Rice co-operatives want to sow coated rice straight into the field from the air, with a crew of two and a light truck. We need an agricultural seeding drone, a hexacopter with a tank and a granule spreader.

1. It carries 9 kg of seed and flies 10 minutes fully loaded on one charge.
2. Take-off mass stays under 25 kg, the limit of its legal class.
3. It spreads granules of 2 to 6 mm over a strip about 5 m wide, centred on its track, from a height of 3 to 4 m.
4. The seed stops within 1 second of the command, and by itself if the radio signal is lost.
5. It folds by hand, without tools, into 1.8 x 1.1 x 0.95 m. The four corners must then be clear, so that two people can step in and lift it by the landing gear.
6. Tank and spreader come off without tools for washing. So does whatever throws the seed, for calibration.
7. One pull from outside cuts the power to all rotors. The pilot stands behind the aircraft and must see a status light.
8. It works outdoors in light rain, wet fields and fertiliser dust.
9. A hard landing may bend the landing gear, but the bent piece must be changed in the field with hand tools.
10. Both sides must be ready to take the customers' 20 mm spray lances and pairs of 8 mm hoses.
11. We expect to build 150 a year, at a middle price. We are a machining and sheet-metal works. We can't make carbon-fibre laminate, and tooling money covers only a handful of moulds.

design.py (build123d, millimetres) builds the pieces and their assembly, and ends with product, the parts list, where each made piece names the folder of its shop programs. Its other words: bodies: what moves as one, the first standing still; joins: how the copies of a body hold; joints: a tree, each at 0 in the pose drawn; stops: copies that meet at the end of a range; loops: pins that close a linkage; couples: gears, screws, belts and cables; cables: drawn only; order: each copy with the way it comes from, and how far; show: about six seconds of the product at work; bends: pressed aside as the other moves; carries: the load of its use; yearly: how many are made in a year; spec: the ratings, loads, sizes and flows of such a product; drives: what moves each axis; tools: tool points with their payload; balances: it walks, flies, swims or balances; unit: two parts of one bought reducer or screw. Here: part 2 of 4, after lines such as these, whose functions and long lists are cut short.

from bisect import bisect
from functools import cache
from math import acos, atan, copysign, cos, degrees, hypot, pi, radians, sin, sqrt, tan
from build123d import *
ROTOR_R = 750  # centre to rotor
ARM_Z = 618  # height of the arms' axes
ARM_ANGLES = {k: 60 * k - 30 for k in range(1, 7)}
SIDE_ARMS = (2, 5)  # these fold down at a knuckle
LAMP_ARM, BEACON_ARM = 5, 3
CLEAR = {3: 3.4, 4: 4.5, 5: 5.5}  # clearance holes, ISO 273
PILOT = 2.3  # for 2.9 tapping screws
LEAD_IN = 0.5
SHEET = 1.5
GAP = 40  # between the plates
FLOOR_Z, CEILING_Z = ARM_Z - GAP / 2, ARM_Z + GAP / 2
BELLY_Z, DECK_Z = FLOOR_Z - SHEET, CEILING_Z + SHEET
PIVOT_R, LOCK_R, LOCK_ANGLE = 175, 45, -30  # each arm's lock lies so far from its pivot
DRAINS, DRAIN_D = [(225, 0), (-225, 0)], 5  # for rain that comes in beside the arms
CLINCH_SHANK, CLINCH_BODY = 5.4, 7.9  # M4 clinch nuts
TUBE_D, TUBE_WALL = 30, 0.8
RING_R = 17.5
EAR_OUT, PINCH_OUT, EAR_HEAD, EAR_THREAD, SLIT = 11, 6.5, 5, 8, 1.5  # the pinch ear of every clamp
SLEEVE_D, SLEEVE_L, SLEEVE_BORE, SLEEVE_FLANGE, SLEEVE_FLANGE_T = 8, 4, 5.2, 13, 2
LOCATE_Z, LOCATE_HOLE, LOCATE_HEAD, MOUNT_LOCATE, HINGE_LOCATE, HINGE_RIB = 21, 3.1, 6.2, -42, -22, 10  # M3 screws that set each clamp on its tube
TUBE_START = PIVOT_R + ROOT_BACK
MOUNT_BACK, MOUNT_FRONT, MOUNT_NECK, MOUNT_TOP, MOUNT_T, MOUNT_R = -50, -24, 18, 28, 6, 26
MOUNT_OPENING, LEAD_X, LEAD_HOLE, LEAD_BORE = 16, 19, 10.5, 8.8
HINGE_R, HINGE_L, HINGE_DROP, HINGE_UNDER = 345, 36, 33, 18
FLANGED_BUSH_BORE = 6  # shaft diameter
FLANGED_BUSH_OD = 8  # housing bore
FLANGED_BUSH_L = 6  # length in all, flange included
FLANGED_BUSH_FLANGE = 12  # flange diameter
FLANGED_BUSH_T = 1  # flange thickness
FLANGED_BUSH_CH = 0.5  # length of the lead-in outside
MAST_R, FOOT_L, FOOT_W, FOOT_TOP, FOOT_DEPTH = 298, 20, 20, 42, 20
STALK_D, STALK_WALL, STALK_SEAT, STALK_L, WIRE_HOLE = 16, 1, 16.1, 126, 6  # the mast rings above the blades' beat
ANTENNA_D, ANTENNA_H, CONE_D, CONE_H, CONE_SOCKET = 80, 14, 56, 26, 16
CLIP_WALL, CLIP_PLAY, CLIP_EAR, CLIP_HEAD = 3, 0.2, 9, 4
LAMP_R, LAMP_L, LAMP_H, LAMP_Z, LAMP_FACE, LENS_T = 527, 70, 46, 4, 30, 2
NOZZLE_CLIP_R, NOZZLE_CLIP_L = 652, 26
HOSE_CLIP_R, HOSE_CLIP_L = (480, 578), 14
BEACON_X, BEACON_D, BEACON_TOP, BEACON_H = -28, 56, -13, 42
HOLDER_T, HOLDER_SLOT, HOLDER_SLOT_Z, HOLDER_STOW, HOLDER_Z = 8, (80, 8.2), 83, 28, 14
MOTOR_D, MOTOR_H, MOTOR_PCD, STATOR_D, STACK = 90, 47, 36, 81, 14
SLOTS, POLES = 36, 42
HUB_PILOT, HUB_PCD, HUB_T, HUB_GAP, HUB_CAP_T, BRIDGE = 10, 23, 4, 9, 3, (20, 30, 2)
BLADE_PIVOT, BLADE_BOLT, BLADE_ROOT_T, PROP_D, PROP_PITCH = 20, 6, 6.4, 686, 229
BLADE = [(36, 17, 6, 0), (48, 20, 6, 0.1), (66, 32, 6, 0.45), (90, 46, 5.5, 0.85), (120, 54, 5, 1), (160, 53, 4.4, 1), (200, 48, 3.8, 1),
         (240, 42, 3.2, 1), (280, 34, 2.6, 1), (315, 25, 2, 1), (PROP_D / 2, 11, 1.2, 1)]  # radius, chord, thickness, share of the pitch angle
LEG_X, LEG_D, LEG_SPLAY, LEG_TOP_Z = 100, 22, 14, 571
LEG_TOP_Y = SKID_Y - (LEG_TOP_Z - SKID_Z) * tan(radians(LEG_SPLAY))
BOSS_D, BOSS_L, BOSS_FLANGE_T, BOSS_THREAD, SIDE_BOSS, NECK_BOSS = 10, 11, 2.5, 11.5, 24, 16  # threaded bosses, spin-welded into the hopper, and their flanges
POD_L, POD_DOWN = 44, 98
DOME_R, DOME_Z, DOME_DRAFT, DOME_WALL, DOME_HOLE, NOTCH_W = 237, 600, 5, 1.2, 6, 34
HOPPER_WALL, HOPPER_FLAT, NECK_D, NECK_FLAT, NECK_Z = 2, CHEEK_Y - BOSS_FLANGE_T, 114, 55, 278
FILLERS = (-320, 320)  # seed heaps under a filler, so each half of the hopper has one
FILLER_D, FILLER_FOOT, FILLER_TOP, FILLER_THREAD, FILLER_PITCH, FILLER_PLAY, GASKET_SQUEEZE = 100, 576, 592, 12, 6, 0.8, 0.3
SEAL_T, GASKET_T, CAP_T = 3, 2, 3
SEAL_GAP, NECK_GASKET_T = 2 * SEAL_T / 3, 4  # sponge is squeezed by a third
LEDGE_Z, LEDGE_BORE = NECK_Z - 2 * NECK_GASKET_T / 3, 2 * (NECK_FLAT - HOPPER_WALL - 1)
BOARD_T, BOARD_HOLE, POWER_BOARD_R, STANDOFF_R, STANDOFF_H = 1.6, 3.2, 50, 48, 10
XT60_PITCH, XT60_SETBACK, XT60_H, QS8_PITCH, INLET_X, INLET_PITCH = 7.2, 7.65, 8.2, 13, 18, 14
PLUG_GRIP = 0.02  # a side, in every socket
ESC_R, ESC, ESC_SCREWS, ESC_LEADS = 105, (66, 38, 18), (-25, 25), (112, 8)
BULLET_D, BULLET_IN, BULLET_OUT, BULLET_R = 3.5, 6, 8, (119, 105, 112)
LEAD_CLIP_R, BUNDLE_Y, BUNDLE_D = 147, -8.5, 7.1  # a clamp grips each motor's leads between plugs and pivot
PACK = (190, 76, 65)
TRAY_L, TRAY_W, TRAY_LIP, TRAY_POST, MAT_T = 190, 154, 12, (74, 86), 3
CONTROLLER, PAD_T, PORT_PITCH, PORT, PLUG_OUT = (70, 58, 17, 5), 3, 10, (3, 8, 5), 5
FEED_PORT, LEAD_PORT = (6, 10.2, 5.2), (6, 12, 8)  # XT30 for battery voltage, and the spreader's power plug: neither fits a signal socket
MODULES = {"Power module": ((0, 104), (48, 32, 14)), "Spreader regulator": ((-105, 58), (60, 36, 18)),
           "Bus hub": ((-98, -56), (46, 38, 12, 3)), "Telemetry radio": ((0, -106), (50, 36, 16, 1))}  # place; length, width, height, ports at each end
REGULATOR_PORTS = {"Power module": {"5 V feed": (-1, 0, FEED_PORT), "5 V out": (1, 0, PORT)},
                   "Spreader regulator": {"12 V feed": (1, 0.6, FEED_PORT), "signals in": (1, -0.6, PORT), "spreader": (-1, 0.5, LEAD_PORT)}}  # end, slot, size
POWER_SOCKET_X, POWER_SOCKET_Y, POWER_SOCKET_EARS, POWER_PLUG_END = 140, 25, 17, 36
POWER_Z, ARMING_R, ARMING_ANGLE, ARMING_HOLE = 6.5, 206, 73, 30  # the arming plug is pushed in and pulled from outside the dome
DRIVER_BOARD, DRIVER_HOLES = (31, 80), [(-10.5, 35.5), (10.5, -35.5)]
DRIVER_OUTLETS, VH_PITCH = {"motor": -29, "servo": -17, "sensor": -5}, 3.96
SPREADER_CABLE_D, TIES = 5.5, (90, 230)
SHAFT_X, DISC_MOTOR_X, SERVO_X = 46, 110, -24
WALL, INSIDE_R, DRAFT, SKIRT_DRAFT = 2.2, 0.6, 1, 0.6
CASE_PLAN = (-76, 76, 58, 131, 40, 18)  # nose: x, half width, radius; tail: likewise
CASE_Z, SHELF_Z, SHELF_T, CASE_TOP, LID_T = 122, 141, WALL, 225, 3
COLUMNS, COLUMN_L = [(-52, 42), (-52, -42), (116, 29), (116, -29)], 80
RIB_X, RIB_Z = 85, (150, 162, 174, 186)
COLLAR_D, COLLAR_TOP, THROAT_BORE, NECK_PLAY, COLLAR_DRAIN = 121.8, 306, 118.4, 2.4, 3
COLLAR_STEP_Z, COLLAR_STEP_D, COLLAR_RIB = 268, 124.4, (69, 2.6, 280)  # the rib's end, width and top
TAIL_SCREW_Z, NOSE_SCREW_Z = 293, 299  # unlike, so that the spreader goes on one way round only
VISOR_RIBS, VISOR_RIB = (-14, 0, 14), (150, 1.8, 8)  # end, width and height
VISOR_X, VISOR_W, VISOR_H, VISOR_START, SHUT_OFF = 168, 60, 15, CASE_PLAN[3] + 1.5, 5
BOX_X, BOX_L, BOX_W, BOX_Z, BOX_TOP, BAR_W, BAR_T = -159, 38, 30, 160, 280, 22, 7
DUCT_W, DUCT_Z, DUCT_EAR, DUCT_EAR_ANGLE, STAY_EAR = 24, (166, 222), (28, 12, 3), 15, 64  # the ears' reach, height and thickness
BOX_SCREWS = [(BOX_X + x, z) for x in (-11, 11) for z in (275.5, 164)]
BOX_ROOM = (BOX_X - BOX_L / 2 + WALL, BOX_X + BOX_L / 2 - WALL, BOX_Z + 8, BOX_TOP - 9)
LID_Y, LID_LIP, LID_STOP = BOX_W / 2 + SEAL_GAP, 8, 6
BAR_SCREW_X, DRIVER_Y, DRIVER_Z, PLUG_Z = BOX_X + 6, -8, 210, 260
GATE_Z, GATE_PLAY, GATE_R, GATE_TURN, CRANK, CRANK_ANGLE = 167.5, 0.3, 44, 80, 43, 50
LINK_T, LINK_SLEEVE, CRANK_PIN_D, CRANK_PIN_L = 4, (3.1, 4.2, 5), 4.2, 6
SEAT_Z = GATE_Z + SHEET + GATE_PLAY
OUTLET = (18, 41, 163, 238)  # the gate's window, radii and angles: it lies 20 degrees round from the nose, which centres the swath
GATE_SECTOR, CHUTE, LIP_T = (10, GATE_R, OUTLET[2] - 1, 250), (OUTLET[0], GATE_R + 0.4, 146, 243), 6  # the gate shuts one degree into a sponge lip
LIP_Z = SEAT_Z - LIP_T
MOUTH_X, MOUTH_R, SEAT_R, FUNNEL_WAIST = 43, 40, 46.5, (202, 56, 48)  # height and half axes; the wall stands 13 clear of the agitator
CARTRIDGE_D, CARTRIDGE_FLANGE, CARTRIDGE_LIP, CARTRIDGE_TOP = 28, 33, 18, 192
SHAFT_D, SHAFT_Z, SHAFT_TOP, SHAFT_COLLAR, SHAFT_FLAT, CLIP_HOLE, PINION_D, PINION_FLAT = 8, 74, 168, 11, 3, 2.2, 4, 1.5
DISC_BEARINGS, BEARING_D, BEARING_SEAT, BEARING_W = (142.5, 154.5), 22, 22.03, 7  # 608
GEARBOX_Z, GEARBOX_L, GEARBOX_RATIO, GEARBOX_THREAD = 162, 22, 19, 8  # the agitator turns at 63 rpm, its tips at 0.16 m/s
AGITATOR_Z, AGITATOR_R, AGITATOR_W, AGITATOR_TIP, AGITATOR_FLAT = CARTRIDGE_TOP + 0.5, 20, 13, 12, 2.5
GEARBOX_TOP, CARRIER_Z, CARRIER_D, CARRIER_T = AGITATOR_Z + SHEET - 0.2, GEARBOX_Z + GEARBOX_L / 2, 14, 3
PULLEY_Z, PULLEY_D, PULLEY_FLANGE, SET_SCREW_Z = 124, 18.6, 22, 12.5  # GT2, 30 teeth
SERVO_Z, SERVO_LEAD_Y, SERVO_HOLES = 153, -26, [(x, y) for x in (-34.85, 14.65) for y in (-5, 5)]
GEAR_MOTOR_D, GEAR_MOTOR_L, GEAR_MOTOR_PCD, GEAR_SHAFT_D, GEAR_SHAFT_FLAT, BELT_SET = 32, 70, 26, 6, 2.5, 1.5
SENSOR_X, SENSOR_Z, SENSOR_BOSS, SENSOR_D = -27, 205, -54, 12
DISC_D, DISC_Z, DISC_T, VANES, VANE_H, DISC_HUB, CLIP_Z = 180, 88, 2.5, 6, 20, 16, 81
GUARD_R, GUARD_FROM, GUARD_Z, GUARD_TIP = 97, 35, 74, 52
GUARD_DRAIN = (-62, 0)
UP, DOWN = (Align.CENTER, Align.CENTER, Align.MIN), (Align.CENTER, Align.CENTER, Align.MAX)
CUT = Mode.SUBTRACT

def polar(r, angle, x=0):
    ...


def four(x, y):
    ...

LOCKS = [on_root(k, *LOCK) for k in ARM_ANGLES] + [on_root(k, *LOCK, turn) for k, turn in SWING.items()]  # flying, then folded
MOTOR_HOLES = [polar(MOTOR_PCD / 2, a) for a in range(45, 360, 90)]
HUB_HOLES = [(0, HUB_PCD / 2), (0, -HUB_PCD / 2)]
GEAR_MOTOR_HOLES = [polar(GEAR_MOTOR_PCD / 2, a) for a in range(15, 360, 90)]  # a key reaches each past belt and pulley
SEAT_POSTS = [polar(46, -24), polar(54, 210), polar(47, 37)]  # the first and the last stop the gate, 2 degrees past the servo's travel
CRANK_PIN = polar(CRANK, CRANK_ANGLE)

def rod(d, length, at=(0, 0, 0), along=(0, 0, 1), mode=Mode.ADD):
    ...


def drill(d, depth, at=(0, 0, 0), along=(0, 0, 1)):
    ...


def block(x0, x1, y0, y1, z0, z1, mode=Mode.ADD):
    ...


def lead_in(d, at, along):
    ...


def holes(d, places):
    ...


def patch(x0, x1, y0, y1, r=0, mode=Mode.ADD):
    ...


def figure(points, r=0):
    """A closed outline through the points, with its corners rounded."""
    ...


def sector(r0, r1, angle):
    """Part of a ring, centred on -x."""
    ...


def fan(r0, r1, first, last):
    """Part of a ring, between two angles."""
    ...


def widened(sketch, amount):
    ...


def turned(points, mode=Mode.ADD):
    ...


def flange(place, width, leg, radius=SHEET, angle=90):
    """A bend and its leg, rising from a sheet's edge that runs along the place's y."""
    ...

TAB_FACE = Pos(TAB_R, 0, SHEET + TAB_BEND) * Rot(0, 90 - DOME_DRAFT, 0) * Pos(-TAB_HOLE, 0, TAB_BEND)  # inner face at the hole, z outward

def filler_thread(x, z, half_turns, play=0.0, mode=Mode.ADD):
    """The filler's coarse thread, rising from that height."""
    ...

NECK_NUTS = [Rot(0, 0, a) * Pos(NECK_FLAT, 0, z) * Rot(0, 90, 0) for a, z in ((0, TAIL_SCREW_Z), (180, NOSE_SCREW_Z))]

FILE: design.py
# ---------------------------------------------------------------- spreader
def case_plan(inset=0.0):
    x0, y0, r0, x1, y1, r1 = CASE_PLAN
    slope = (y1 - y0) / (x1 - x0)
    half = lambda x: y0 + slope * (x - x0) - inset * hypot(1, slope)
    a, b = x0 + inset, x1 - inset
    face = figure([(a, -half(a)), (b, -half(b)), (b, half(b)), (a, half(a))])
    for x, r in ((a, r0), (b, r1)):
        face = face.fillet_2d(r - inset, [v for v in face.vertices() if abs(v.X - x) < 1e-6])
    return face


def insert_hole(at, along):
    drill(4, 4, at, along)
    drill(3.2, 7.5, at, along)


def lean(height):
    return height * tan(radians(DRAFT))


def drafted(sketch, z0, z1, mode=Mode.ADD, draft=DRAFT):
    """Extrudes a level sketch from z0 to z1, narrowing by the draft."""
    return extrude(Pos(0, 0, z0) * sketch, z1 - z0, taper=draft, mode=mode)


def hollow(sketch, z0, z1):
    """A moulded pocket from z0 to its floor at z1, with rounded corners."""
    core = drafted(sketch, z0, z1, Mode.PRIVATE).solid()
    add(core.fillet(INSIDE_R, core.edges().group_by(Axis.Z)[-(z1 > z0)]), mode=CUT)


def peg(d, at, z0, z1, mode=Mode.ADD):
    """A round boss or core pin that narrows from z0 to its diameter at z1."""
    with Locations(Plane((*at, z0), z_dir=(0, 0, z1 - z0))):
        Cone(d / 2 + lean(abs(z1 - z0)), d / 2, abs(z1 - z0), align=UP, mode=mode)


def nose(z):
    """The inside of the housing's nose at that height, z inward."""
    return Pos(CASE_PLAN[0] + WALL + lean(CASE_TOP - z), 0, z) * Rot(0, 90 - DRAFT, 0)


def flank(x, z):
    """The outside of the housing's +y wall, z outward."""
    x0, y0, _, x1, y1, _ = CASE_PLAN
    slope = (y1 - y0) / (x1 - x0)
    return Pos(x, y0 + slope * (x - x0), z) * Rot(0, 0, degrees(atan(slope))) * Pos(0, -lean(CASE_TOP - z)) * Rot(-90 - DRAFT, 0, 0)


def cheek(side, z):
    """The outside of the housing's rounded nose, beside the duct, z outward."""
    x0, y0, r, x1, y1, _ = CASE_PLAN
    flat = y0 - r * tan((pi / 2 + atan((y0 - y1) / (x1 - x0))) / 2)
    return Pos(x0 + r, side * flat, z) * Rot(0, 0, 180 - side * DUCT_EAR_ANGLE) * Pos(r - lean(CASE_TOP - z), 0) * Rot(0, 90 + DRAFT, 0)


DUCT_SCREWS = [cheek(side, sum(DUCT_Z) / 2) for side in (1, -1)]
KEY_HOLES = [flank(x, PULLEY_Z + SET_SCREW_Z) for x in (SHAFT_X, DISC_MOTOR_X)]  # a key reaches the pulleys' set screws through these
WALL_HOLES = [*((9, nose(DRIVER_Z + z) * Pos(0, 0, -WALL) * Rot(180, 0, 0)) for z in DRIVER_OUTLETS.values()), *((CLEAR[3], p) for p in DUCT_SCREWS), *((WIRE_HOLE, p) for p in KEY_HOLES)]


def housing_moulding():
    shelf_top, shaft = SHELF_Z + SHELF_T, Pos(SHAFT_X, 0)
    with BuildPart() as housing:
        for z in RIB_Z:
            loft([Pos(0, 0, z + rise) * case_plan(lean(CASE_TOP - z) - out) for rise, out in ((0, -0.1), (1.4, 1.3), (2.6, 1.3), (4, -0.1))], ruled=True)
        block(-100, RIB_X, -100, 100, CASE_Z, CASE_TOP, CUT)  # the ribs wrap the tail only
        drafted(case_plan(), CASE_TOP, CASE_Z)
        hollow(case_plan(WALL), CASE_TOP, shelf_top)
        hollow(case_plan(WALL + lean(CASE_TOP - SHELF_Z)), CASE_Z, SHELF_Z)
        # chute, bearing tower, bosses for the standoffs, the gate's seat and the servo, motor seat
        chute = lambda grow: shaft * widened(fan(*CHUTE), grow)
        drafted(chute(WALL), shelf_top, SEAT_Z)  # its rim and its closing wall reach the seat; the gate fills the gap over the other two walls
        drafted(chute(WALL), SHELF_Z, CASE_Z)
        with BuildSketch(Plane((SHAFT_X, 0, GATE_Z - GATE_PLAY))):
            Circle(OUTLET[0] + 0.4)
            add(fan(GATE_SECTOR[0], CHUTE[1] + lean(LIP_T), OUTLET[2], GATE_SECTOR[3] + 20))
        extrude(amount=SEAT_Z - GATE_Z + GATE_PLAY, mode=CUT)
        peg(CARTRIDGE_FLANGE + 0.6, (SHAFT_X, 0), shelf_top, GATE_Z - 2)
        peg(CARTRIDGE_FLANGE + 0.6, (SHAFT_X, 0), GATE_Z, GATE_Z - 2, CUT)
        peg(CARTRIDGE_D + 0.1, (SHAFT_X, 0), GATE_Z, SHELF_Z, CUT)
        drafted(chute(lean(LIP_Z - WALL - CASE_Z)), CASE_Z, LIP_Z - WALL, CUT)
        drafted(chute(lean(LIP_T)), SEAT_Z, LIP_Z, CUT)
        extrude(Pos(SHAFT_X, 0, LIP_Z) * fan(*CHUTE[:2], OUTLET[2], CHUTE[3]), -WALL, mode=CUT)  # what is left is the lip's ledge
        for at in COLUMNS:
            peg(7.5, at, SHELF_Z, CASE_Z)
            peg(7.5, at, shelf_top, CASE_TOP - COLUMN_L)
            peg(CLEAR[3], at, CASE_Z, CASE_TOP - COLUMN_L, CUT)
        for x, y in SEAT_POSTS:
            peg(6.5, (SHAFT_X + x, y), shelf_top, SEAT_Z)
            peg(3.2, (SHAFT_X + x, y), SHELF_Z, SEAT_Z - 11, CUT)
            drill(PILOT, 9, (SHAFT_X + x, y, SEAT_Z), (0, 0, -1))
        drafted(Pos(SERVO_X, 0) * figure([(-30.7, -10.4), (10.5, -10.4), (10.5, 10.4), (-30.7, 10.4)]), shelf_top, SHELF_Z, CUT)
        for x, y in SERVO_HOLES:
            peg(6, (SERVO_X + x, y), shelf_top, SERVO_Z)
            drill(PILOT, 9, (SERVO_X + x, y, SERVO_Z), (0, 0, -1))
        drill(12, SHELF_T, (SERVO_X, SERVO_LEAD_Y, SHELF_Z))
        with BuildSketch(Plane((DISC_MOTOR_X, 0, SHELF_Z))):  # the motor slides to tension the belt
            SlotCenterToCenter(BELT_SET, 16.4)
            with Locations(*GEAR_MOTOR_HOLES):
                SlotCenterToCenter(BELT_SET, CLEAR[3])
        extrude(amount=SHELF_T, mode=CUT)
    return housing.part


def make_spreader_housing():
    with BuildPart() as housing:
        add(housing_moulding())
        for d, place in WALL_HOLES:
            with Locations(place):
                Cylinder(d / 2, 3 * WALL, mode=CUT)
    return housing.part


def throat_moulding():
    deck, bore = CASE_TOP + LID_T, NECK_D + NECK_PLAY
    visor = lambda inset: figure([(DISC_MOTOR_X - 4 * inset, s * (VISOR_W / 2 - inset)) for s in (1, -1)] + [(VISOR_X - inset, s * (VISOR_W / 2 - inset)) for s in (-1, 1)], 10 - inset)
    with BuildPart() as throat:
        drafted(visor(0), deck - VISOR_H, deck)  # sheds rain off the tail
        fillet(throat.edges().group_by(Axis.Z)[-1], 2)
        hollow(visor(WALL), deck - VISOR_H, CASE_TOP)
        drafted(figure(four(VISOR_START, VISOR_W)), deck - VISOR_H, CASE_TOP, CUT, SHUT_OFF)
        drafted(case_plan(), CASE_TOP, deck)
        end, width, height = VISOR_RIB
        for y in VISOR_RIBS:
            drafted(Pos(end / 2, y) * figure(four(end / 2, width / 2)), deck, deck + height)
        peg(COLLAR_D, (0, 0), CASE_TOP, COLLAR_TOP)
        peg(COLLAR_STEP_D, (0, 0), CASE_TOP, COLLAR_STEP_Z)
        end, width, top = COLLAR_RIB
        drafted(Pos(end / 2, 0) * figure(four(end / 2, width / 2)), deck, top, draft=SKIRT_DRAFT)
        peg(bore, (0, 0), COLLAR_TOP, LEDGE_Z, CUT)
        lead_in(bore + 2 * lean(COLLAR_TOP - LEDGE_Z), (0, 0, COLLAR_TOP), (0, 0, -1))
        peg(THROAT_BORE - 2 * lean(LEDGE_Z - WALL - CASE_TOP), (0, 0), CASE_TOP, LEDGE_Z - WALL, CUT)
        peg(LEDGE_BORE, (0, 0), LEDGE_Z - WALL, LEDGE_Z, CUT)
        for x, y in COLUMNS:
            drill(CLEAR[3], LID_T, (x, y, CASE_TOP))
    return throat.part


# the neck screws' holes, and two drains that let rain out over the gasket: diameter, heading, height
COLLAR_HOLES = [(CLEAR[5], 0, TAIL_SCREW_Z), (CLEAR[5], 180, NOSE_SCREW_Z), *((COLLAR_DRAIN, a, NECK_Z + 2.5) for a in (90, 270))]


def make_spreader_throat():
    with BuildPart() as throat:
        add(throat_moulding())
        for d, a, z in COLLAR_HOLES:
            drill(d, COLLAR_D, (0, 0, z), polar(1, a))
    return throat.part


def make_seed_funnel():
    mouth, r, (waist, long, wide) = SEAT_Z + SHEET + SEAL_GAP, THROAT_BORE / 2 - 0.15, FUNNEL_WAIST
    rings = lambda wall: [Face(Wire.make_circle(MOUTH_R + wall, Plane((MOUTH_X, 0, mouth)))), Face(Wire.make_ellipse(long + wall, wide + wall, Plane((MOUTH_X + MOUTH_R - long, 0, waist)))),
                          Face(Wire.make_circle(r - 2 + wall, Plane((0, 0, CASE_TOP))))]
    with BuildPart() as funnel:
        loft(rings(2), ruled=True)
        rod(18, 34, (SENSOR_BOSS, 0, SENSOR_Z), (1, 0, 0))
        with BuildSketch(Plane.XY.offset(CASE_TOP)):  # three ears stop it under the throat, and two of them key it on the standoffs
            for at in (*COLUMNS[:2], (r, 0)):
                SlotCenterPoint(Vector(at) / 2, at, 11)
            holes(6.8, COLUMNS[:2])
        extrude(amount=-LID_T)
        loft(rings(0), ruled=True, mode=CUT)
        turned([(r - 2, CASE_TOP), (r, CASE_TOP), (r - lean(10), CASE_TOP + 10), (r - 1, CASE_TOP + 10), (r - 2, CASE_TOP + 6)])  # spigot, bonded into the throat
        drill(SENSOR_D + 0.2, 34, (SENSOR_BOSS, 0, SENSOR_Z), (1, 0, 0))  # the empty sensor is set into this bore with silicone
        lead_in(SENSOR_D + 0.2, (SENSOR_BOSS, 0, SENSOR_Z), (1, 0, 0))
    return funnel.part


def make_mouth_gasket():  # sponge between the funnel and the gate's seat
    with BuildPart() as gasket:
        rod(2 * MOUTH_R + 8, SEAL_T)
        drill(2 * MOUTH_R - 1, SEAL_T)
    return gasket.part


def make_control_box():
    box_end, (reach, height, thick) = BOX_X + BOX_L / 2, DUCT_EAR
    with BuildPart() as box:
        drafted(case_plan(-thick), CASE_TOP, CASE_Z)  # ears, screwed to the housing from outside
        block(BOX_X, 0, -reach, reach, (sum(DUCT_Z) - height) / 2, (sum(DUCT_Z) + height) / 2, Mode.INTERSECT)
        with BuildSketch(Plane.XZ):
            patch(BOX_X - BOX_L / 2, box_end, BOX_Z, BOX_TOP, 4)
        extrude(amount=BOX_W / 2, both=True)
        for wall, start, mode in ((0, box_end - 1, Mode.ADD), (WALL, box_end - 5, CUT)):  # duct to the housing
            with BuildSketch(Plane.YZ.offset(start)):
                patch(wall - DUCT_W / 2, DUCT_W / 2 - wall, DUCT_Z[0] + wall, DUCT_Z[1] - wall, 4 - wall)
            extrude(amount=CASE_PLAN[0] + 4 - start, mode=mode)
        drafted(case_plan(), CASE_TOP, CASE_Z, CUT)
        with Locations(*DUCT_SCREWS):
            Cylinder(CLEAR[3] / 2, 4 * thick, mode=CUT)
        block(*BOX_ROOM[:2], WALL - BOX_W / 2, BOX_W / 2, *BOX_ROOM[2:], CUT)
        for x, z in DRIVER_HOLES:
            rod(8, BOX_W / 2 + DRIVER_Y - 1, (BOX_X - x, DRIVER_Y, DRIVER_Z + z), (0, -1, 0))
            drill(4, 5.5, (BOX_X - x, DRIVER_Y, DRIVER_Z + z), (0, -1, 0))
        for x, z in BOX_SCREWS:
            insert_hole((x, BOX_W / 2, z), (0, -1, 0))
        insert_hole((BAR_SCREW_X, 0, BOX_TOP), (0, 0, -1))
        drill(3, 8, (BAR_SCREW_X, 0, BOX_Z))  # drain
    return box.part


def make_box_stay():
    with BuildPart() as stay:
        with BuildSketch(Plane.XY.offset(BOX_TOP)):
            patch(BOX_X - BOX_L / 2 + 2, -40, -BAR_W / 2, BAR_W / 2, 4)
        extrude(amount=BAR_T)
        with BuildSketch(Plane.YZ.offset(-STAY_EAR)):
            patch(-BAR_W / 2, BAR_W / 2, BOX_TOP, NOSE_SCREW_Z + 7, 3)
            holes(CLEAR[5], [(0, NOSE_SCREW_Z)])
        extrude(amount=10)
        peg(COLLAR_D, (0, 0), CASE_TOP, COLLAR_TOP, CUT)
        for width, z in ((CLEAR[3], BOX_TOP), (7, BOX_TOP + LID_T)):
            with BuildSketch(Plane((BAR_SCREW_X, 0, z))):
                SlotCenterToCenter(1.5, width)
            extrude(amount=BAR_T, mode=CUT)
    return stay.part


def make_disc_guard():
    roof, shaft = CASE_Z - LID_T, Pos(SHAFT_X, 0) * Rot(0, 0, GUARD_FROM)
    with BuildPart() as guard:
        with BuildSketch(mode=Mode.PRIVATE) as skirt:
            Circle(GUARD_R)
            Circle(GUARD_R - LID_T, mode=CUT)
            patch(-100, 100, -100, 0, mode=CUT)
        drafted(shaft * skirt.sketch, roof, GUARD_TIP, draft=SKIRT_DRAFT)
        extrude(shaft * (Plane.XZ * figure([(-100, roof), (-100, GUARD_Z), (20, GUARD_Z), (75, GUARD_Z - 8), (100, GUARD_TIP), (100, roof)])), 100, both=True, mode=Mode.INTERSECT)
        with BuildSketch(Plane.XY.offset(roof)):
            add(case_plan(lean(CASE_TOP - CASE_Z)))
            with Locations((SHAFT_X, 0)):
                Circle(GUARD_R)
                Circle(SHAFT_D / 2 + 0.8, mode=CUT)
                add(widened(fan(*CHUTE), 0.8), mode=CUT)
            holes(CLEAR[3], COLUMNS)
            holes(DRAIN_D, [GUARD_DRAIN])
        extrude(amount=LID_T)
    return guard.part


def make_control_box_lid():  # a deep lip stiffens it, and four bosses stop it on the box with the gasket squeezed
    x0, x1, z0, z1 = BOX_ROOM
    with BuildPart() as lid:
        with BuildSketch(Plane.XZ.offset(-LID_Y)):
            patch(BOX_X - BOX_L / 2, BOX_X + BOX_L / 2, BOX_Z, BOX_TOP, 4)
            holes(12.2, [(BOX_X, PLUG_Z)])  # M12 socket
        extrude(amount=-LID_T)
        with BuildSketch(Plane.XZ.offset(-LID_Y)):
            for inset, mode in ((0.3, Mode.ADD), (1.8, CUT)):
                patch(x0 + inset, x1 - inset, z0 + inset, z1 - inset, 1, mode)
        extrude(amount=LID_LIP)
        for x, z in BOX_SCREWS:
            rod(LID_STOP - 0.4, SEAL_GAP, (x, LID_Y, z), (0, -1, 0))
            drill(CLEAR[3], SEAL_GAP + LID_T, (x, BOX_W / 2, z), (0, 1, 0))
    return lid.part


def make_lid_gasket():  # closed-cell sponge
    with BuildPart() as gasket:
        with BuildSketch():
            patch(BOX_X - BOX_L / 2, BOX_X + BOX_L / 2, BOX_Z, BOX_TOP, 4)
            patch(*BOX_ROOM, mode=CUT)
            holes(LID_STOP, BOX_SCREWS)
        extrude(amount=SEAL_T)
    return gasket.part


def make_driver_board():
    with BuildPart() as board:
        with BuildSketch():
            Rectangle(*DRIVER_BOARD)
            holes(BOARD_HOLE, DRIVER_HOLES)
        extrude(amount=BOARD_T)
    return board.part


def make_spreading_disc():
    with BuildPart() as disc:
        turned([(0, -12), (DISC_HUB / 2, -12), (DISC_HUB / 2, 0), (DISC_D / 2, 0), (DISC_D / 2, DISC_T), (20, DISC_T), (DISC_HUB / 2, 14), (DISC_HUB / 2, 26), (0, 26)])
        vane = figure([(6, 1), (DISC_D / 2 - 1, 1), (DISC_D / 2 - 1, VANE_H), (45, VANE_H), (6, 10)])
        for k in range(VANES):
            extrude(Plane.XZ.rotated((0, 0, 360 / VANES * k + 30)) * vane, 1, both=True)
        Hole(SHAFT_D / 2 + 0.15)
        drill(CLIP_HOLE + 0.1, DISC_HUB, (-DISC_HUB / 2, 0, CLIP_Z - DISC_Z), (1, 0, 0))
    return disc.part


CARTRIDGE_PROFILE = [(CARTRIDGE_D / 2 - LEAD_IN, CARTRIDGE_TOP), (CARTRIDGE_D / 2, CARTRIDGE_TOP - LEAD_IN), (CARTRIDGE_D / 2, GATE_Z), (CARTRIDGE_FLANGE / 2, GATE_Z), (CARTRIDGE_FLANGE / 2, GATE_Z - 2), (CARTRIDGE_D / 2, GATE_Z - 2),
                     (CARTRIDGE_D / 2, SHELF_Z + LEAD_IN), (CARTRIDGE_D / 2 - LEAD_IN, SHELF_Z)]
CARTRIDGE_BORE = [(BEARING_D / 2 + LEAD_IN, CARTRIDGE_TOP), (BEARING_SEAT / 2, CARTRIDGE_TOP - 1), (BEARING_SEAT / 2, DISC_BEARINGS[0]), (CARTRIDGE_LIP / 2, DISC_BEARINGS[0])]


def make_bearing_cartridge():  # two 608 bearings, the agitator's gearbox and the seal slide into it; the gate turns on its flange
    with BuildPart() as cartridge:
        turned([*CARTRIDGE_PROFILE, (CARTRIDGE_LIP / 2, SHELF_Z), *CARTRIDGE_BORE[::-1]])
    return cartridge.part


JOURNAL_TOP = DISC_BEARINGS[1] + BEARING_W
SHAFT_PROFILE = [(PINION_D / 2 - 0.3, SHAFT_TOP), (PINION_D / 2, SHAFT_TOP - 0.3), (PINION_D / 2, JOURNAL_TOP), (SHAFT_D / 2 - 0.3, JOURNAL_TOP), (SHAFT_D / 2, JOURNAL_TOP - 0.6),
                 (SHAFT_D / 2, DISC_BEARINGS[1]), (SHAFT_COLLAR / 2, DISC_BEARINGS[1]), (SHAFT_COLLAR / 2, DISC_BEARINGS[0] + BEARING_W),
                 (SHAFT_D / 2, DISC_BEARINGS[0] + BEARING_W), (SHAFT_D / 2, SHAFT_Z + LEAD_IN), (SHAFT_D / 2 - LEAD_IN, SHAFT_Z)]
PULLEY_FLAT = (PULLEY_Z + SET_SCREW_Z - 4, PULLEY_Z + SET_SCREW_Z + 4)


def make_disc_shaft():
    with BuildPart() as shaft:
        turned([(0, SHAFT_TOP), *SHAFT_PROFILE, (0, SHAFT_Z)])
        block(SHAFT_FLAT, SHAFT_D, -SHAFT_D, SHAFT_D, *PULLEY_FLAT, CUT)
        block(PINION_FLAT, SHAFT_D, -SHAFT_D, SHAFT_D, GEARBOX_Z, SHAFT_TOP, CUT)  # drives the gearbox
        drill(CLIP_HOLE, SHAFT_D, (-SHAFT_D / 2, 0, CLIP_Z), (1, 0, 0))
    return shaft.part


def agitator_outline(reach):
    with BuildSketch() as s:
        Rectangle(2 * reach, AGITATOR_W)
        Circle(SHAFT_D / 2 + 0.1, mode=CUT)
        for flat in ((AGITATOR_FLAT + 0.1, SHAFT_D), (-SHAFT_D, -AGITATOR_FLAT - 0.1)):
            patch(*flat, -SHAFT_D / 2, SHAFT_D / 2)
    return s.sketch


def make_agitator():
    with BuildPart() as agitator:
        extrude(agitator_outline(AGITATOR_R), SHEET)
        for a in (0, 180):
            flange(Rot(0, 0, a) * Pos(AGITATOR_R, 0), AGITATOR_W, AGITATOR_TIP)
    return agitator.part


def make_gate():  # drawn shut
    with BuildPart() as gate:
        with BuildSketch():
            Circle(OUTLET[0])
            add(fan(*GATE_SECTOR))
            SlotCenterPoint((Vector(polar(11, CRANK_ANGLE - 45)) + Vector(CRANK_PIN)) / 2, CRANK_PIN, 12)  # the crank leans away from the chute
            Circle(CARTRIDGE_D / 2 + 0.15, mode=CUT)
            holes(CRANK_PIN_D, [CRANK_PIN])
        extrude(amount=SHEET)
    return gate.part


def make_gate_lip():  # sponge: a grain that the gate catches is pressed into it, and the gate still shuts
    with BuildPart() as lip:
        extrude(fan(OUTLET[0] + 0.4, *CHUTE[1:3], OUTLET[2]), LIP_T)
    return lip.part


def make_gate_seat():
    with BuildPart() as seat:
        with BuildSketch():
            with Locations((MOUTH_X - SHAFT_X, 0)):
                Circle(SEAT_R)
            for post in SEAT_POSTS:
                SlotCenterPoint(Vector(post) / 2, post, 10)
            holes(CLEAR[3], SEAT_POSTS)
            Circle(CARTRIDGE_D / 2 + 0.15, mode=CUT)
            add(fan(*OUTLET), mode=CUT)
        extrude(amount=SHEET)
    return seat.part


def make_gate_link():
    length = SHAFT_X - SERVO_X
    with BuildPart() as link:
        with BuildSketch():
            SlotCenterPoint((length / 2, 0), (length, 0), 9)
            holes(CRANK_PIN_D + 0.3, [(0, 0), (length, 0)])
        extrude(amount=LINK_T)
    return link.part


# ---------------------------------------------------------------- bought units
def make_motor_base():
    r = MOTOR_D / 2
    with BuildPart() as base:
        turned([(12, 0), (MOUNT_R, 0), (r, 5), (r, 9.5), (r - 2, 9.5), (r - 2, 7.5), (MOUNT_R, 3), (MOUNT_R - 2, 6.5), (15, 6.5), (15, 31), (12, 31), (12, 25), (10.5, 25), (10.5, 9), (12, 9)])
        for a in range(0, 360, 45):
            extrude(Rot(0, 0, a) * sector(29, r - 4, 34), 10, mode=CUT)
        for x, y in MOTOR_HOLES:
            drill(4, 7, (x, y, 0))
        drill(7.5, 7, (LEAD_X, 0, 0))
    return base.part


def stator_outline():
    with BuildSketch() as s:
        Circle(28)
        with PolarLocations(STATOR_D / 2 - 7, SLOTS):
            Rectangle(14, 2.6)
        Circle(15, mode=CUT)
        holes(8, [polar(21.5, a + 22.5) for a in range(0, 360, 45)])
    return s.sketch


def make_motor_stator():
    with BuildPart() as stator:
        extrude(Pos(0, 0, 14) * stator_outline(), STACK)
    return stator.part


def make_motor_windings():
    with BuildPart() as coils:
        with BuildSketch(Plane.XY.offset(9.5)):
            Circle(STATOR_D / 2 - 1)
            Circle(28.2, mode=CUT)
            with PolarLocations(STATOR_D / 2 - 4, SLOTS, 180 / SLOTS):
                Rectangle(10, 0.8, mode=CUT)
        extrude(amount=21)
        extrude(Pos(0, 0, 14) * stator_outline(), STACK, mode=CUT)
    return coils.part


def make_motor_bell():
    r = MOTOR_D / 2
    with BuildPart() as bell:
        turned([(0, 0.8), (6, 0.8), (6, 2), (5.6, 2), (5.6, 3), (6, 3), (6, 31), (7.5, 31), (7.5, 33), (28, 33), (r - 1.7, 31), (r - 1.7, 13.5), (r, 13.5), (r, 32), (r - 2, 33.5), (28, 36), (15, 36),
                (15, MOTOR_H), (HUB_PILOT / 2 - 0.02, MOTOR_H), (HUB_PILOT / 2 - 0.02, MOTOR_H + 3.5), (HUB_PILOT / 2 - 0.5, MOTOR_H + 4), (0, MOTOR_H + 4)])
        with BuildSketch(Plane.XY.offset(14)):  # magnets
            with PolarLocations(STATOR_D / 2 + 1.9, POLES):
                Rectangle(3, 4.8)
        extrude(amount=STACK)
        for a in range(0, 360, 60):
            extrude(Pos(0, 0, 30) * Rot(0, 0, a) * sector(26, r - 6, 40), 8, mode=CUT)
        for x, y in HUB_HOLES:
            drill(3, 10, (x, y, MOTOR_H), (0, 0, -1))
    return bell.part


def make_blade_ccw():
    """A folding blade along +x from its pivot, that turns anticlockwise seen from above."""
    half, wires = BRIDGE[0] / 2, []
    for r, chord, thick, share in BLADE:
        points = []
        for a in range(0, 360, 20):
            u, v = polar(1, a)
            points.append(Vector(0, chord * (u / 2 - 0.1 * share), thick / 2 * v * (1 + 0.55 * share * u) + 0.04 * share * chord * (0.5 - u * u)))
        twist = Pos(r - BLADE_PIVOT, 0, BLADE_ROOT_T / 2) * Rot(share * degrees(atan(PROP_PITCH / (2 * pi * r))), 0, 0)
        wires.append(twist * Wire([Edge.make_spline(points, periodic=True, parameters=list(range(19)))]))
    with BuildPart() as blade:
        with BuildSketch():
            Circle(half - 0.5)
            add(figure([(0, 1 - half), (12, -half), (23, -half), (23, half), (12, half), (0, half - 1)]))
        extrude(amount=BLADE_ROOT_T)
        add(Solid.make_loft(wires))
        drill(BLADE_BOLT + 0.05, BLADE_ROOT_T)
    return blade.part


def make_blade_cw():
    with BuildPart() as blade:
        add(make_blade_ccw())
        mirror(about=Plane.XZ, mode=Mode.REPLACE)
    return blade.part


def make_case(length, width, height, sockets=0):
    """A potted module with a row of sockets in each end."""
    with BuildPart() as case:
        with BuildSketch():
            RectangleRounded(length, width, 3)
        extrude(amount=height)
        chamfer(case.edges().group_by(Axis.Z)[-1], 0.8)
        if sockets:
            with Locations((-length / 2, 0, height / 2), (length / 2, 0, height / 2)), GridLocations(0, PORT_PITCH, 1, sockets):
                Box(2 * PORT[0], *PORT[1:], mode=CUT)
    return case.part


def make_regulator(name):
    length, _, height = size = MODULES[name][1]
    with BuildPart() as case:
        add(make_case(*size))
        for end, slot, (depth, *mouth) in REGULATOR_PORTS[name].values():
            with Locations((end * length / 2, slot * PORT_PITCH, height / 2)):
                Box(2 * depth, *mouth, mode=CUT)
    return case.part


def make_speed_controller():
    with BuildPart() as esc:
        add(make_case(*ESC))
        with Locations((0, 0, ESC[2])), GridLocations(0, 5, 1, 6):
            Box(ESC[0], 2.5, 8, mode=CUT)
        for x in ESC_SCREWS:
            drill(3, 6, (x, 0, 0))
        for r in BULLET_R:
            drill(BULLET_D, BULLET_IN, (ESC[0] / 2, ESC_R - r, ESC_LEADS[1]), (-1, 0, 0))
    return esc.part


def make_phase_plug():
    with BuildPart() as plug:
        r = BULLET_D / 2 + PLUG_GRIP
        turned([(0, -BULLET_IN), (r - LEAD_IN, -BULLET_IN), (r, LEAD_IN - BULLET_IN), (r, 0), (2.6, 0), (2.6, BULLET_OUT - 2), (2, BULLET_OUT), (0, BULLET_OUT)])
    return plug.part


def make_battery():
    with BuildPart() as pack:
        Box(*PACK, align=UP)
        fillet(pack.edges(), 4)
    return pack.part


def make_battery_strap():
    with BuildPart() as strap:
        with BuildSketch(Plane.YZ):
            patch(-TRAY_W / 2 - 1.5, TRAY_W / 2 + 1.5, -1.5, SHEET + MAT_T + PACK[2] + 1.5, 2)
            patch(-TRAY_W / 2, TRAY_W / 2, 0, SHEET + MAT_T + PACK[2], mode=CUT)
        extrude(amount=10, both=True)
    return strap.part


def make_battery_socket():
    with BuildPart() as socket:
        block(-14, 14, -13, 13, 0, 13)
        with BuildSketch():
            SlotCenterToCenter(2 * POWER_SOCKET_EARS, 9, rotation=90)
            holes(3, [(0, POWER_SOCKET_EARS), (0, -POWER_SOCKET_EARS)])
        extrude(amount=5)
        block(0, 14, -11.5, 11.5, 1.5, 11.5, CUT)
    return socket.part


def make_battery_plug():
    with BuildPart() as plug:
        block(14, POWER_PLUG_END, -13, 13, 0.4, 12.6)
        chamfer(plug.edges().filter_by(Axis.X).group_by(Axis.Y)[0], 1.2)  # keyed side
        block(0, 14, -11.5 - PLUG_GRIP, 11.5 + PLUG_GRIP, 1.5 - PLUG_GRIP, 11.5 + PLUG_GRIP)
    return plug.part

def make_arming_plug():
    with BuildPart() as plug:
        add(make_battery_plug())
        rod(ARMING_HOLE + 8, 2, (DOME_R - ARMING_R - 1.5, 0, POWER_Z), (1, 0, 0))  # hood over the dome's hole
        with BuildLine(Plane.XY.offset(POWER_Z)):  # the bridge is its pull loop
            FilletPolyline((POWER_PLUG_END, 9), (POWER_PLUG_END + 22, 9), (POWER_PLUG_END + 22, -9), (POWER_PLUG_END, -9), radius=8)
        with BuildSketch(Plane((POWER_PLUG_END, 9, POWER_Z), z_dir=(1, 0, 0))):
            Circle(2.9)
        sweep()
    return plug.part


def make_outlet_socket():  # XT60PW-F, the board's edge on x = 0
    with BuildPart() as socket:
        extrude(figure([(0, -7.75), (0, 7.75), (-5.5, 7.75), (-9.5, 3.75), (-9.5, -3.75), (-5.5, -7.75)]), XT60_H)
        block(0, 7.7, -6.9 - PLUG_GRIP, 6.9 + PLUG_GRIP, 0.9 - PLUG_GRIP, XT60_H - 0.9 + PLUG_GRIP)
    return socket.part


def make_outlet_plug():
    with BuildPart() as plug:
        block(0, 16, -7.75, 7.75, 0, XT60_H)
        chamfer(plug.edges().filter_by(Axis.X).group_by(Axis.Y)[0], 1.2)  # keyed side
        block(0, 7.7, -6.9, 6.9, 0.9, XT60_H - 0.9, CUT)
    return plug.part


def make_plug(port):
    with BuildPart() as plug:
        y, z = port[1] / 2 + PLUG_GRIP, port[2] / 2 + PLUG_GRIP
        block(-port[0], PLUG_OUT, -y, y, -z, z)
        if port != FEED_PORT:
            block(0.5, PLUG_OUT - 1, -1.5, 1.5, 0, port[2] / 2 + 1)  # latch
    return plug.part


def make_lead_clip():
    height = GAP / 2
    with BuildPart() as clip:
        rod(6, height)
        rod(BUNDLE_D + 3, 7, (-3.5, 0, height), (1, 0, 0))
        drill(BUNDLE_D, 8, (-4, 0, height), (1, 0, 0))
        drill(3, 7)
    return clip.part


def make_beacon():  # the arm's axis is x
    with BuildPart() as beacon:
        rod(BEACON_D, BEACON_H, (0, 0, BEACON_TOP), (0, 0, -1))
        fillet(beacon.edges().group_by(Axis.Z)[0], 22)
        drill(2 * RING_R, BEACON_D, (-BEACON_D / 2, 0, 0), (1, 0, 0))
    return beacon.part


def make_cable_tie():
    with BuildPart() as tie:
        with BuildSketch() as held:
            Circle(LEG_D / 2)
            with Locations(((LEG_D + SPREADER_CABLE_D) / 2, 0)):
                Circle(SPREADER_CABLE_D / 2)
            wrap = degrees(acos((LEG_D - SPREADER_CABLE_D) / (LEG_D + SPREADER_CABLE_D)))
            add(figure([polar(LEG_D / 2, wrap), polar(LEG_D / 2, -wrap), *(polar(SPREADER_CABLE_D / 2, a, (LEG_D + SPREADER_CABLE_D) / 2) for a in (-wrap, wrap))]))
        loop = held.face().outer_wire()
        extrude(Face(loop.offset_2d(1.2), [loop]), 4.8, dir=(0, 0, 1))
    return tie.part


def make_antenna():
    with BuildPart() as antenna:
        turned([(0, 0), (CONE_D / 2 + 2, 0), (ANTENNA_D / 2, 3), (ANTENNA_D / 2, 6), (ANTENNA_D / 2 - 10, ANTENNA_H - 2), (0, ANTENNA_H)])
        fillet(antenna.edges().filter_by(GeomType.CIRCLE).sort_by(Axis.Z)[-1], 15)
    return antenna.part


def make_filler_cap():
    with BuildPart() as cap:
        rod(FILLER_D + 14, FILLER_THREAD + GASKET_T + CAP_T, (0, 0, -FILLER_THREAD - GASKET_T))
        fillet(cap.edges().group_by(Axis.Z)[-1], 2)
        with PolarLocations(FILLER_D / 2 + 11, 16, 10):
            Cylinder(6, 40, mode=CUT)
        drill(FILLER_D + 2 * FILLER_PLAY - 0.6, GASKET_T, along=(0, 0, -1))
        drill(FILLER_D + 2 * FILLER_PLAY, 20, (0, 0, -1), (0, 0, -1))
        filler_thread(0, GASKET_SQUEEZE - GASKET_T - FILLER_THREAD, range(-1, 3), 0.4, CUT)
    return cap.part


def make_servo_case():  # standard servo, holes 49.5 x 10
    with BuildPart() as case:
        block(-30.3, 10.1, -10, 10, -26.7, 10)
        fillet(case.edges().filter_by(Axis.Z), 1)
        with BuildSketch():
            patch(-38, 17.8, -9.5, 9.5, 1.5)
            holes(3.6, SERVO_HOLES)
        extrude(amount=2.5)
        rod(13, 1.6, (0, 0, 10))
        drill(6, 4, (0, 0, 7.6))
    return case.part


def make_servo_output():
    with BuildPart() as output:
        rod(5.9, 7.8, (0, 0, 7.6))
        drill(3, 5, (0, 0, 10.4))
    return output.part


def make_servo_arm():
    z = GATE_Z - SERVO_Z
    with BuildPart() as arm:
        with BuildSketch(Plane.XY.offset(z)):
            SlotCenterPoint(Vector(CRANK_PIN) / 2, CRANK_PIN, 8)
            holes(3, [CRANK_PIN])
        extrude(amount=3)
        rod(11, z + 3 - 12, (0, 0, 12))
        drill(5.9, 3.4, (0, 0, 12))  # 25-tooth spline
        drill(3.2, 20)
    return arm.part


def make_gear_motor():  # shaft down
    with BuildPart() as motor:
        r = GEAR_MOTOR_D / 2
        turned([(0, -2), (8, -2), (8, 0), (r, 0), (r, 22), (r - 0.6, 22), (r - 0.6, GEAR_MOTOR_L - 1), (r - 1.6, GEAR_MOTOR_L), (5, GEAR_MOTOR_L), (5, GEAR_MOTOR_L + 2), (0, GEAR_MOTOR_L + 2)])
        with Locations((0, 10, GEAR_MOTOR_L), (0, -10, GEAR_MOTOR_L)):
            Box(3, 0.6, 4, align=UP)
        drill(GEAR_SHAFT_D + 0.1, 9, (0, 0, -2))
        for x, y in GEAR_MOTOR_HOLES:
            drill(3, 7, (x, y, 0))
    return motor.part


def make_gear_motor_shaft():
    with BuildPart() as shaft:
        rod(GEAR_SHAFT_D, 27, (0, 0, -20))
        block(GEAR_SHAFT_FLAT, GEAR_SHAFT_D, -4, 4, -20, -4, CUT)
    return shaft.part


def make_gearbox():
    with BuildPart() as case:
        rod(BEARING_D, GEARBOX_L, (0, 0, GEARBOX_Z))
        chamfer(case.edges().filter_by(GeomType.CIRCLE), 0.3)
        drill(SHAFT_D + 0.1, GEARBOX_L, (0, 0, GEARBOX_Z))
        drill(CARRIER_D + 0.2, 2 * CARRIER_T + 0.3, (0, 0, CARRIER_Z - CARRIER_T - 0.15))
    return case.part


def make_gearbox_input():
    with BuildPart() as sun:
        rod(SHAFT_D, GEARBOX_L / 2 - CARRIER_T, (0, 0, GEARBOX_Z))
        rod(CARRIER_D, CARRIER_T + 0.05, (0, 0, CARRIER_Z - CARRIER_T - 0.1))
        with BuildSketch(Plane.XY.offset(GEARBOX_Z)):
            Circle(PINION_D / 2 + 0.03)
            patch(PINION_FLAT + 0.03, PINION_D, -PINION_D, PINION_D, mode=CUT)
        extrude(amount=SHAFT_TOP + 1 - GEARBOX_Z, mode=CUT)
    return sun.part


def make_gearbox_output():
    start = CARRIER_Z + 0.05
    with BuildPart() as output:
        rod(SHAFT_D, GEARBOX_TOP - start, (0, 0, start))
        rod(CARRIER_D, CARRIER_T + 0.05, (0, 0, start))
        for flat in ((AGITATOR_FLAT, SHAFT_D), (-SHAFT_D, -AGITATOR_FLAT)):  # their shoulders seat the agitator
            block(*flat, -SHAFT_D, SHAFT_D, AGITATOR_Z, GEARBOX_TOP, CUT)
        drill(3, GEARBOX_THREAD, (0, 0, GEARBOX_TOP), (0, 0, -1))
    return output.part


def make_pulley(bore):
    r, rim = PULLEY_D / 2, PULLEY_FLANGE / 2
    with BuildPart() as pulley:
        turned([(bore / 2, 0), (rim, 0), (rim, 1), (r, 1), (r, 8), (rim, 8), (rim, 9), (9, 9), (9, 16), (bore / 2, 16)])
        drill(4, 10, (0, 0, SET_SCREW_Z), (1, 0, 0))
    return pulley.part


def make_belt():
    with BuildPart() as belt:
        with BuildSketch():
            SlotCenterToCenter(DISC_MOTOR_X - SHAFT_X, PULLEY_D + 2)
            SlotCenterToCenter(DISC_MOTOR_X - SHAFT_X, PULLEY_D, mode=CUT)
        extrude(amount=6)
    return belt.part


def make_shaft_seal():
    with BuildPart() as seal:
        turned([(10.5, 0), (11.1, 0.7), (11.1, 6.3), (10.5, 7), (9, 7), (9, 2), (6.1, 2), (6.1, 6.6), (5.6, 6.6), (4, 5), (5.4, 2), (5.5, 0)])
    return seal.part


def make_r_clip():
    r = DISC_HUB / 2 + 1
    with BuildPart() as clip:
        with BuildLine():
            FilletPolyline((14, 0), (-24, 0), (-24, 10), (-17, 10), (-10, 3.5), (-4, r), (4, r), (9.5, 3.5), (15, 8), radius=3)
        with BuildSketch(Plane.YZ.offset(14)):
            Circle(1)
        sweep()
    return clip.part


def make_spreader_socket():  # M12, L-coded; the panel's back on z = 0
    with BuildPart() as socket:
        turned([(0, -6.5), (6, -6.5), (6, -2), (7.5, -2), (7.5, 0), (6, 0), (6, 9.5), (4.7, 9.5), (4.7, 1), (0, 1)])
    return socket.part


def make_spreader_plug():
    with BuildPart() as plug:
        turned([(0, 1), (4.65, 1), (4.65, 9.5), (6, 9.5), (6, 5.5), (8, 5.5), (8, 15), (7.5, 15), (7.5, 30), (4.5, 35), (4.5, 43), (0, 43)])
    return plug.part


def make_tube_plug(d, wall, opening=0):
    with BuildPart() as plug:
        rod(d, 4)
        fillet(plug.edges().group_by(Axis.Z)[-1], 2.5)
        rod(d - 2 * wall - 2.4, 12, along=(0, 0, -1))
        for z in (-3, -6, -9):
            rod(d - 2 * wall + 0.5, 0.9, (0, 0, z))  # fins, drawn free; the tube bends them back
        drill(d - 2 * wall - 5.6, 12, along=(0, 0, -1))
        if opening:
            drill(opening, 4)
    return plug.part


def make_blanking_plug():
    with BuildPart() as plug:
        r = WIRE_HOLE / 2
        turned([(0, -3), (r - LEAD_IN, -3), (r + 0.1, -2.3), (r + 0.1, 0), (4.25, 0), (4.25, 0.6), (r, 1.2), (0, 1.2)])
    return plug.part


def make_grommet(hole, bore):
    with BuildPart() as grommet:
        r, lip = hole / 2, hole / 2 + 1.5
        turned([(bore / 2, -2), (r, -2), (lip, -0.5), (lip, 0), (r, 0), (r, SHEET), (lip, SHEET), (lip, SHEET + 2), (bore / 2, SHEET + 2)])
    return grommet.part


# ---------------------------------------------------------------- standard parts
def make_ring(bore, outside, height, flange_d=0):
    with BuildPart() as ring:
        rod(outside, height)
        if flange_d:
            rod(flange_d, 1)
        if bore:
            drill(bore, height)
    return ring.part


def make_flanged_bush():
    with BuildPart() as bush:
        with Locations((0, 0, FLANGED_BUSH_T - FLANGED_BUSH_L)):
            Cylinder(FLANGED_BUSH_OD / 2, FLANGED_BUSH_L, align=UP)
        chamfer(bush.edges().filter_by(GeomType.CIRCLE).sort_by(Axis.Z)[0], FLANGED_BUSH_CH, FLANGED_BUSH_CH * tan(radians(30)), reference=bush.faces().filter_by(GeomType.CYLINDER)[0])
        Cylinder(FLANGED_BUSH_FLANGE / 2, FLANGED_BUSH_T, align=UP)
        Cylinder(FLANGED_BUSH_BORE / 2, 3 * FLANGED_BUSH_L, mode=Mode.SUBTRACT)
        rims = bush.edges().filter_by(GeomType.CIRCLE)
        chamfer(rims.group_by(Axis.Z)[-1].sort_by(SortBy.RADIUS)[0], 0.3 * FLANGED_BUSH_T)
        fillet(rims.group_by(Axis.Z)[-1].sort_by(SortBy.RADIUS)[-1], 0.2 * FLANGED_BUSH_T)
    return bush.part


def hexagon(across, z0, z1, mode=Mode.ADD):
    extrude(Pos(0, 0, z0) * figure([polar(across / sqrt(3), a) for a in range(0, 360, 60)]), z1 - z0, mode=mode)


@cache
def make_cap_screw(d, length):
    head, key = {3: (5.5, 2.5), 4: (7, 3), 5: (8.5, 4)}[d]
    with BuildPart() as screw:
        turned([(0, -length), (0.38 * d, -length), (d / 2, 0.12 * d - length), (d / 2, 0), (head / 2, 0), (head / 2, 0.9 * d), (0.45 * head, d), (0, d)])
        hexagon(key, 0.45 * d, d, CUT)
    return screw.part


@cache
def make_button_screw(d, length):
    with BuildPart() as screw:
        turned([(0, -length), (0.38 * d, -length), (d / 2, 0.12 * d - length), (d / 2, 0), (0.95 * d, 0), (0.95 * d, 0.1 * d), (0.75 * d, 0.35 * d), (0.42 * d, 0.55 * d), (0, 0.55 * d)])
        hexagon({3: 2, 4: 2.5}[d], 0.2 * d, 0.55 * d, CUT)
    return screw.part


@cache
def make_tapping_screw(length):
    with BuildPart() as screw:
        turned([(0, -length), (0.3, -length), (1.45, 2.3 - length), (1.45, 0), (2.75, 0), (2.75, 1.4), (1.8, 2.4), (0, 2.4)])
        block(-1.4, 1.4, -0.3, 0.3, 1.1, 2.4, CUT)
        block(-0.3, 0.3, -1.4, 1.4, 1.1, 2.4, CUT)
    return screw.part


def make_set_screw():
    with BuildPart() as screw:
        turned([(0, -5), (1.55, -5), (2, -4.5), (2, 0), (0, 0)])
        hexagon(2, -2, 0, CUT)
    return screw.part


def make_knob_screw(d, length, head):
    with BuildPart() as screw:
        rod(head, 6, (0, 0, 4))
        chamfer(screw.edges().filter_by(GeomType.CIRCLE), 1)
        with PolarLocations(head / 2 + 1, 8, 20):
            Cylinder(head / 9, 30, mode=CUT)
        rod(2.5 * d, 4)
        rod(d, length, along=(0, 0, -1))
    return screw.part


def make_shoulder_screw(shoulder, grip, d, thread, head, head_h):  # the shoulder's end on z = 0
    with BuildPart() as screw:
        turned([(0, -thread), (d / 2, -thread), (d / 2, 0), (shoulder / 2 - 0.01, 0), (shoulder / 2 - 0.01, grip), (head / 2, grip), (head / 2, grip + head_h), (0, grip + head_h)])
        hexagon(shoulder / 2, grip + head_h / 2, grip + head_h, CUT)
    return screw.part


def make_nut(d, across, height, collar=0):
    with BuildPart() as nut:
        hexagon(across, 0, height)
        if collar:
            rod(0.92 * across, collar)
        drill(d, max(height, collar))
    return nut.part


def make_clinch_nut():
    with BuildPart() as nut:
        rod(CLINCH_BODY, 2)
        rod(CLINCH_SHANK, 0.9, along=(0, 0, -1))
        Hole(2)
    return nut.part


def make_disc_spring():  # drawn free; the hub's cap presses it 0.2
    with BuildPart() as spring:
        turned([(6.25, 0), (6.25, 0.35), (3.1, 0.8), (3.1, 0.45)])
    return spring.part


def make_hopper_boss(flange):
    with BuildPart() as boss:
        rod(flange, BOSS_FLANGE_T)
        chamfer(boss.edges().group_by(Axis.Z)[-1], 1.5)  # leads it in between the side plates
        rod(BOSS_D, BOSS_L, along=(0, 0, -1))
        drill(5, BOSS_THREAD, (0, 0, BOSS_FLANGE_T), (0, 0, -1))
    return boss.part


def make_insert():
    with BuildPart() as insert:
        turned([(1.5, 0), (2, 0), (2, -4), (1.5, -4)])
    return insert.part


# ---------------------------------------------------------------- places
FLIP, TO_X, TO_Y = Rot(180, 0, 0), Rot(0, 90, 0), Rot(-90, 0, 0)  # turn +z to -z, +x, +y
ABOUT = Rot(0, 0, 180)
ARM = {k: Pos(0, 0, ARM_Z) * Rot(0, 0, a) for k, a in ARM_ANGLES.items()}
ROOTS = [p * Pos(PIVOT_R, 0) for p in ARM.values()]
MOUNTS = [p * Pos(ROTOR_R, 0) for p in ARM.values()]
MOTORS = [p * Pos(0, 0, MOUNT_TOP) for p in MOUNTS]
HUBS = [p * Pos(0, 0, MOTOR_H) * Rot(0, 0, 90) for p in MOTORS]
BLADE_PINS = [p * turn * Pos(BLADE_PIVOT, 0) for p in HUBS for turn in (Rot(), ABOUT)]
KNUCKLES = [ARM[k] * Pos(HINGE_R, 0) for k in SIDE_ARMS]
HALVES = [p * turn for p in KNUCKLES for turn in (Rot(), ABOUT)]
MAST = ARM[LAMP_ARM] * Pos(MAST_R, 0)
CONE = MAST * Pos(0, 0, FOOT_TOP - FOOT_DEPTH + STALK_L - CONE_SOCKET)
LAMP = ARM[LAMP_ARM] * Pos(LAMP_R, 0)
NOZZLE_CLIPS = [ARM[k] * Pos(NOZZLE_CLIP_R, 0) * turn for k, turn in zip(SIDE_ARMS, (ABOUT, Rot()))]
HOSE_CLIPS = [ARM[k] * Pos(r, 0) * turn for k, turn in zip(SIDE_ARMS, (ABOUT, Rot())) for r in HOSE_CLIP_R]
TABS = [Pos(0, 0, CEILING_Z) * Rot(0, 0, a) * TAB_FACE for a in ARM_ANGLES.values()]
DOME_SCREWS = [p * Pos(0, 0, SHEET + DOME_WALL + 0.13) for p in TABS]
LEGS = [turn * Pos(x, LEG_TOP_Y, LEG_TOP_Z) * Rot(LEG_SPLAY, 0, 0) for turn in (Rot(), ABOUT) for x in (LEG_X, -LEG_X)]
POD = LEGS[2] * Pos(0, 0, -POD_DOWN) * Rot(0, 0, 90) * TO_X
CAPS = [Pos(x, 0, FILLER_TOP + GASKET_T - GASKET_SQUEEZE) for x in FILLERS]
NECK_SCREWS = [p * Pos(0, 0, r - NECK_FLAT) for p, r in zip(NECK_NUTS, (COLLAR_D / 2 + lean(COLLAR_TOP - TAIL_SCREW_Z + 4), STAY_EAR))]
LOCK_SCREWS = {k: Pos(*LOCKS[k - 1], BELLY_Z - SLEEVE_FLANGE_T) * FLIP for k in ARM}
LOCATORS = [*(p * Pos(MOUNT_LOCATE, 0, LOCATE_Z) for p in MOUNTS), *(p * Pos(HINGE_LOCATE, 0, LOCATE_Z) for p in HALVES)]
BLANKS = [ARM[SIDE_ARMS[0]] * Pos(MAST_R, 0, TUBE_D / 2), ARM[SIDE_ARMS[0]] * Pos(LAMP_R, TUBE_D / 2) * TO_Y, *KEY_HOLES]  # one side arm has no mast and no lamp
HOLDERS = [Pos(s * TRAY_POST[0], -TRAY_POST[1], DECK_Z + HOLDER_Z + n * HOLDER_T) * Rot(0, 0, 180 + 40 * s) * Pos(0, -HOLDER_STOW) for s in (1, -1) for n in range(3)]
SHAFT, DISC_MOTOR, SERVO = Pos(SHAFT_X, 0), Pos(DISC_MOTOR_X, 0, SHELF_Z + SHELF_T), Pos(SERVO_X, 0, SERVO_Z)
PULLEYS = [Pos(x, 0, PULLEY_Z) for x in (SHAFT_X, DISC_MOTOR_X)]
GATE_PIN, SERVO_PIN = SHAFT * Pos(*CRANK_PIN, GATE_Z + SHEET - CRANK_PIN_L), Pos(SERVO_X, 0) * Pos(*CRANK_PIN, GATE_Z - LINK_SLEEVE[2])
SIDEWAYS = Rot(0, 0, 90)  # flats and set screws of the spreader face +y
SPREADER_SOCKET = Pos(BOX_X, LID_Y, PLUG_Z) * TO_Y
STAY_INSERT, LID_INSERTS = Pos(BAR_SCREW_X, 0, BOX_TOP), [Pos(x, BOX_W / 2, z) * TO_Y for x, z in BOX_SCREWS]
DRIVER = Pos(BOX_X, DRIVER_Y, DRIVER_Z) * TO_Y * ABOUT
BOARD_INSERTS = [DRIVER * Pos(x, y) for x, y in DRIVER_HOLES]
BAYS = {k: Rot(0, 0, a - 30) * Pos(0, 0, FLOOR_Z) for k, a in ARM_ANGLES.items()}  # each arm's speed controller lies beside its root, and sheds its heat into the lower plate
LINERS = [p * Pos(TUBE_START - 1, 0) * TO_X for p in ARM.values()]
OUTLETS = [Rot(0, 0, a) * Pos(POWER_BOARD_R, 0, FLOOR_Z + STANDOFF_H + BOARD_T) for a in ARM_ANGLES.values()]


def port(module, end, slot, *_):
    """Mouth of a socket in that end of a module, x outward."""
    at, size = MODULES.get(module, ((0, 0), CONTROLLER))
    return Pos(at[0] + end * size[0] / 2, at[1] + slot * PORT_PITCH, DECK_Z + size[2] / 2 + PAD_T * (size == CONTROLLER)) * Rot(0, 0, 90 - 90 * end)


PORTS = {**{f"rotor {k}": port("Flight controller", *at) for k, at in zip(ARM, ((1, 0), (1, 2), (-1, 2), (-1, 0), (-1, -2), (1, -2)))},
         **{name: port("Flight controller", *at) for name, at in {"5 V in": (1, 1), "telemetry": (1, -1), "spreader signals": (-1, 1), "bus": (-1, -1)}.items()},
         **{name: port(module, *at) for module, ports in REGULATOR_PORTS.items() for name, at in ports.items()}, "radio": port("Telemetry radio", 1, 0),
         "hub in": port("Bus hub", 1, 1), "antenna": port("Bus hub", -1, -1), "lamp": port("Bus hub", -1, 0), "receiver": port("Bus hub", -1, 1)}
FEEDS = ["5 V feed", "12 V feed"]
SIGNALS = [name for name in PORTS if name not in (*FEEDS, "spreader")]


def pinch(places, xs, side=-1):
    return [p * Pos(x, RING_R + PINCH_OUT, side * EAR_HEAD) * (FLIP if side < 0 else Rot()) for p in places for x in xs]


def clip_screw(place, d=TUBE_D):
    return place * Pos(0, -d / 2 - CLIP_WALL - CLIP_EAR / 2, CLIP_HEAD)
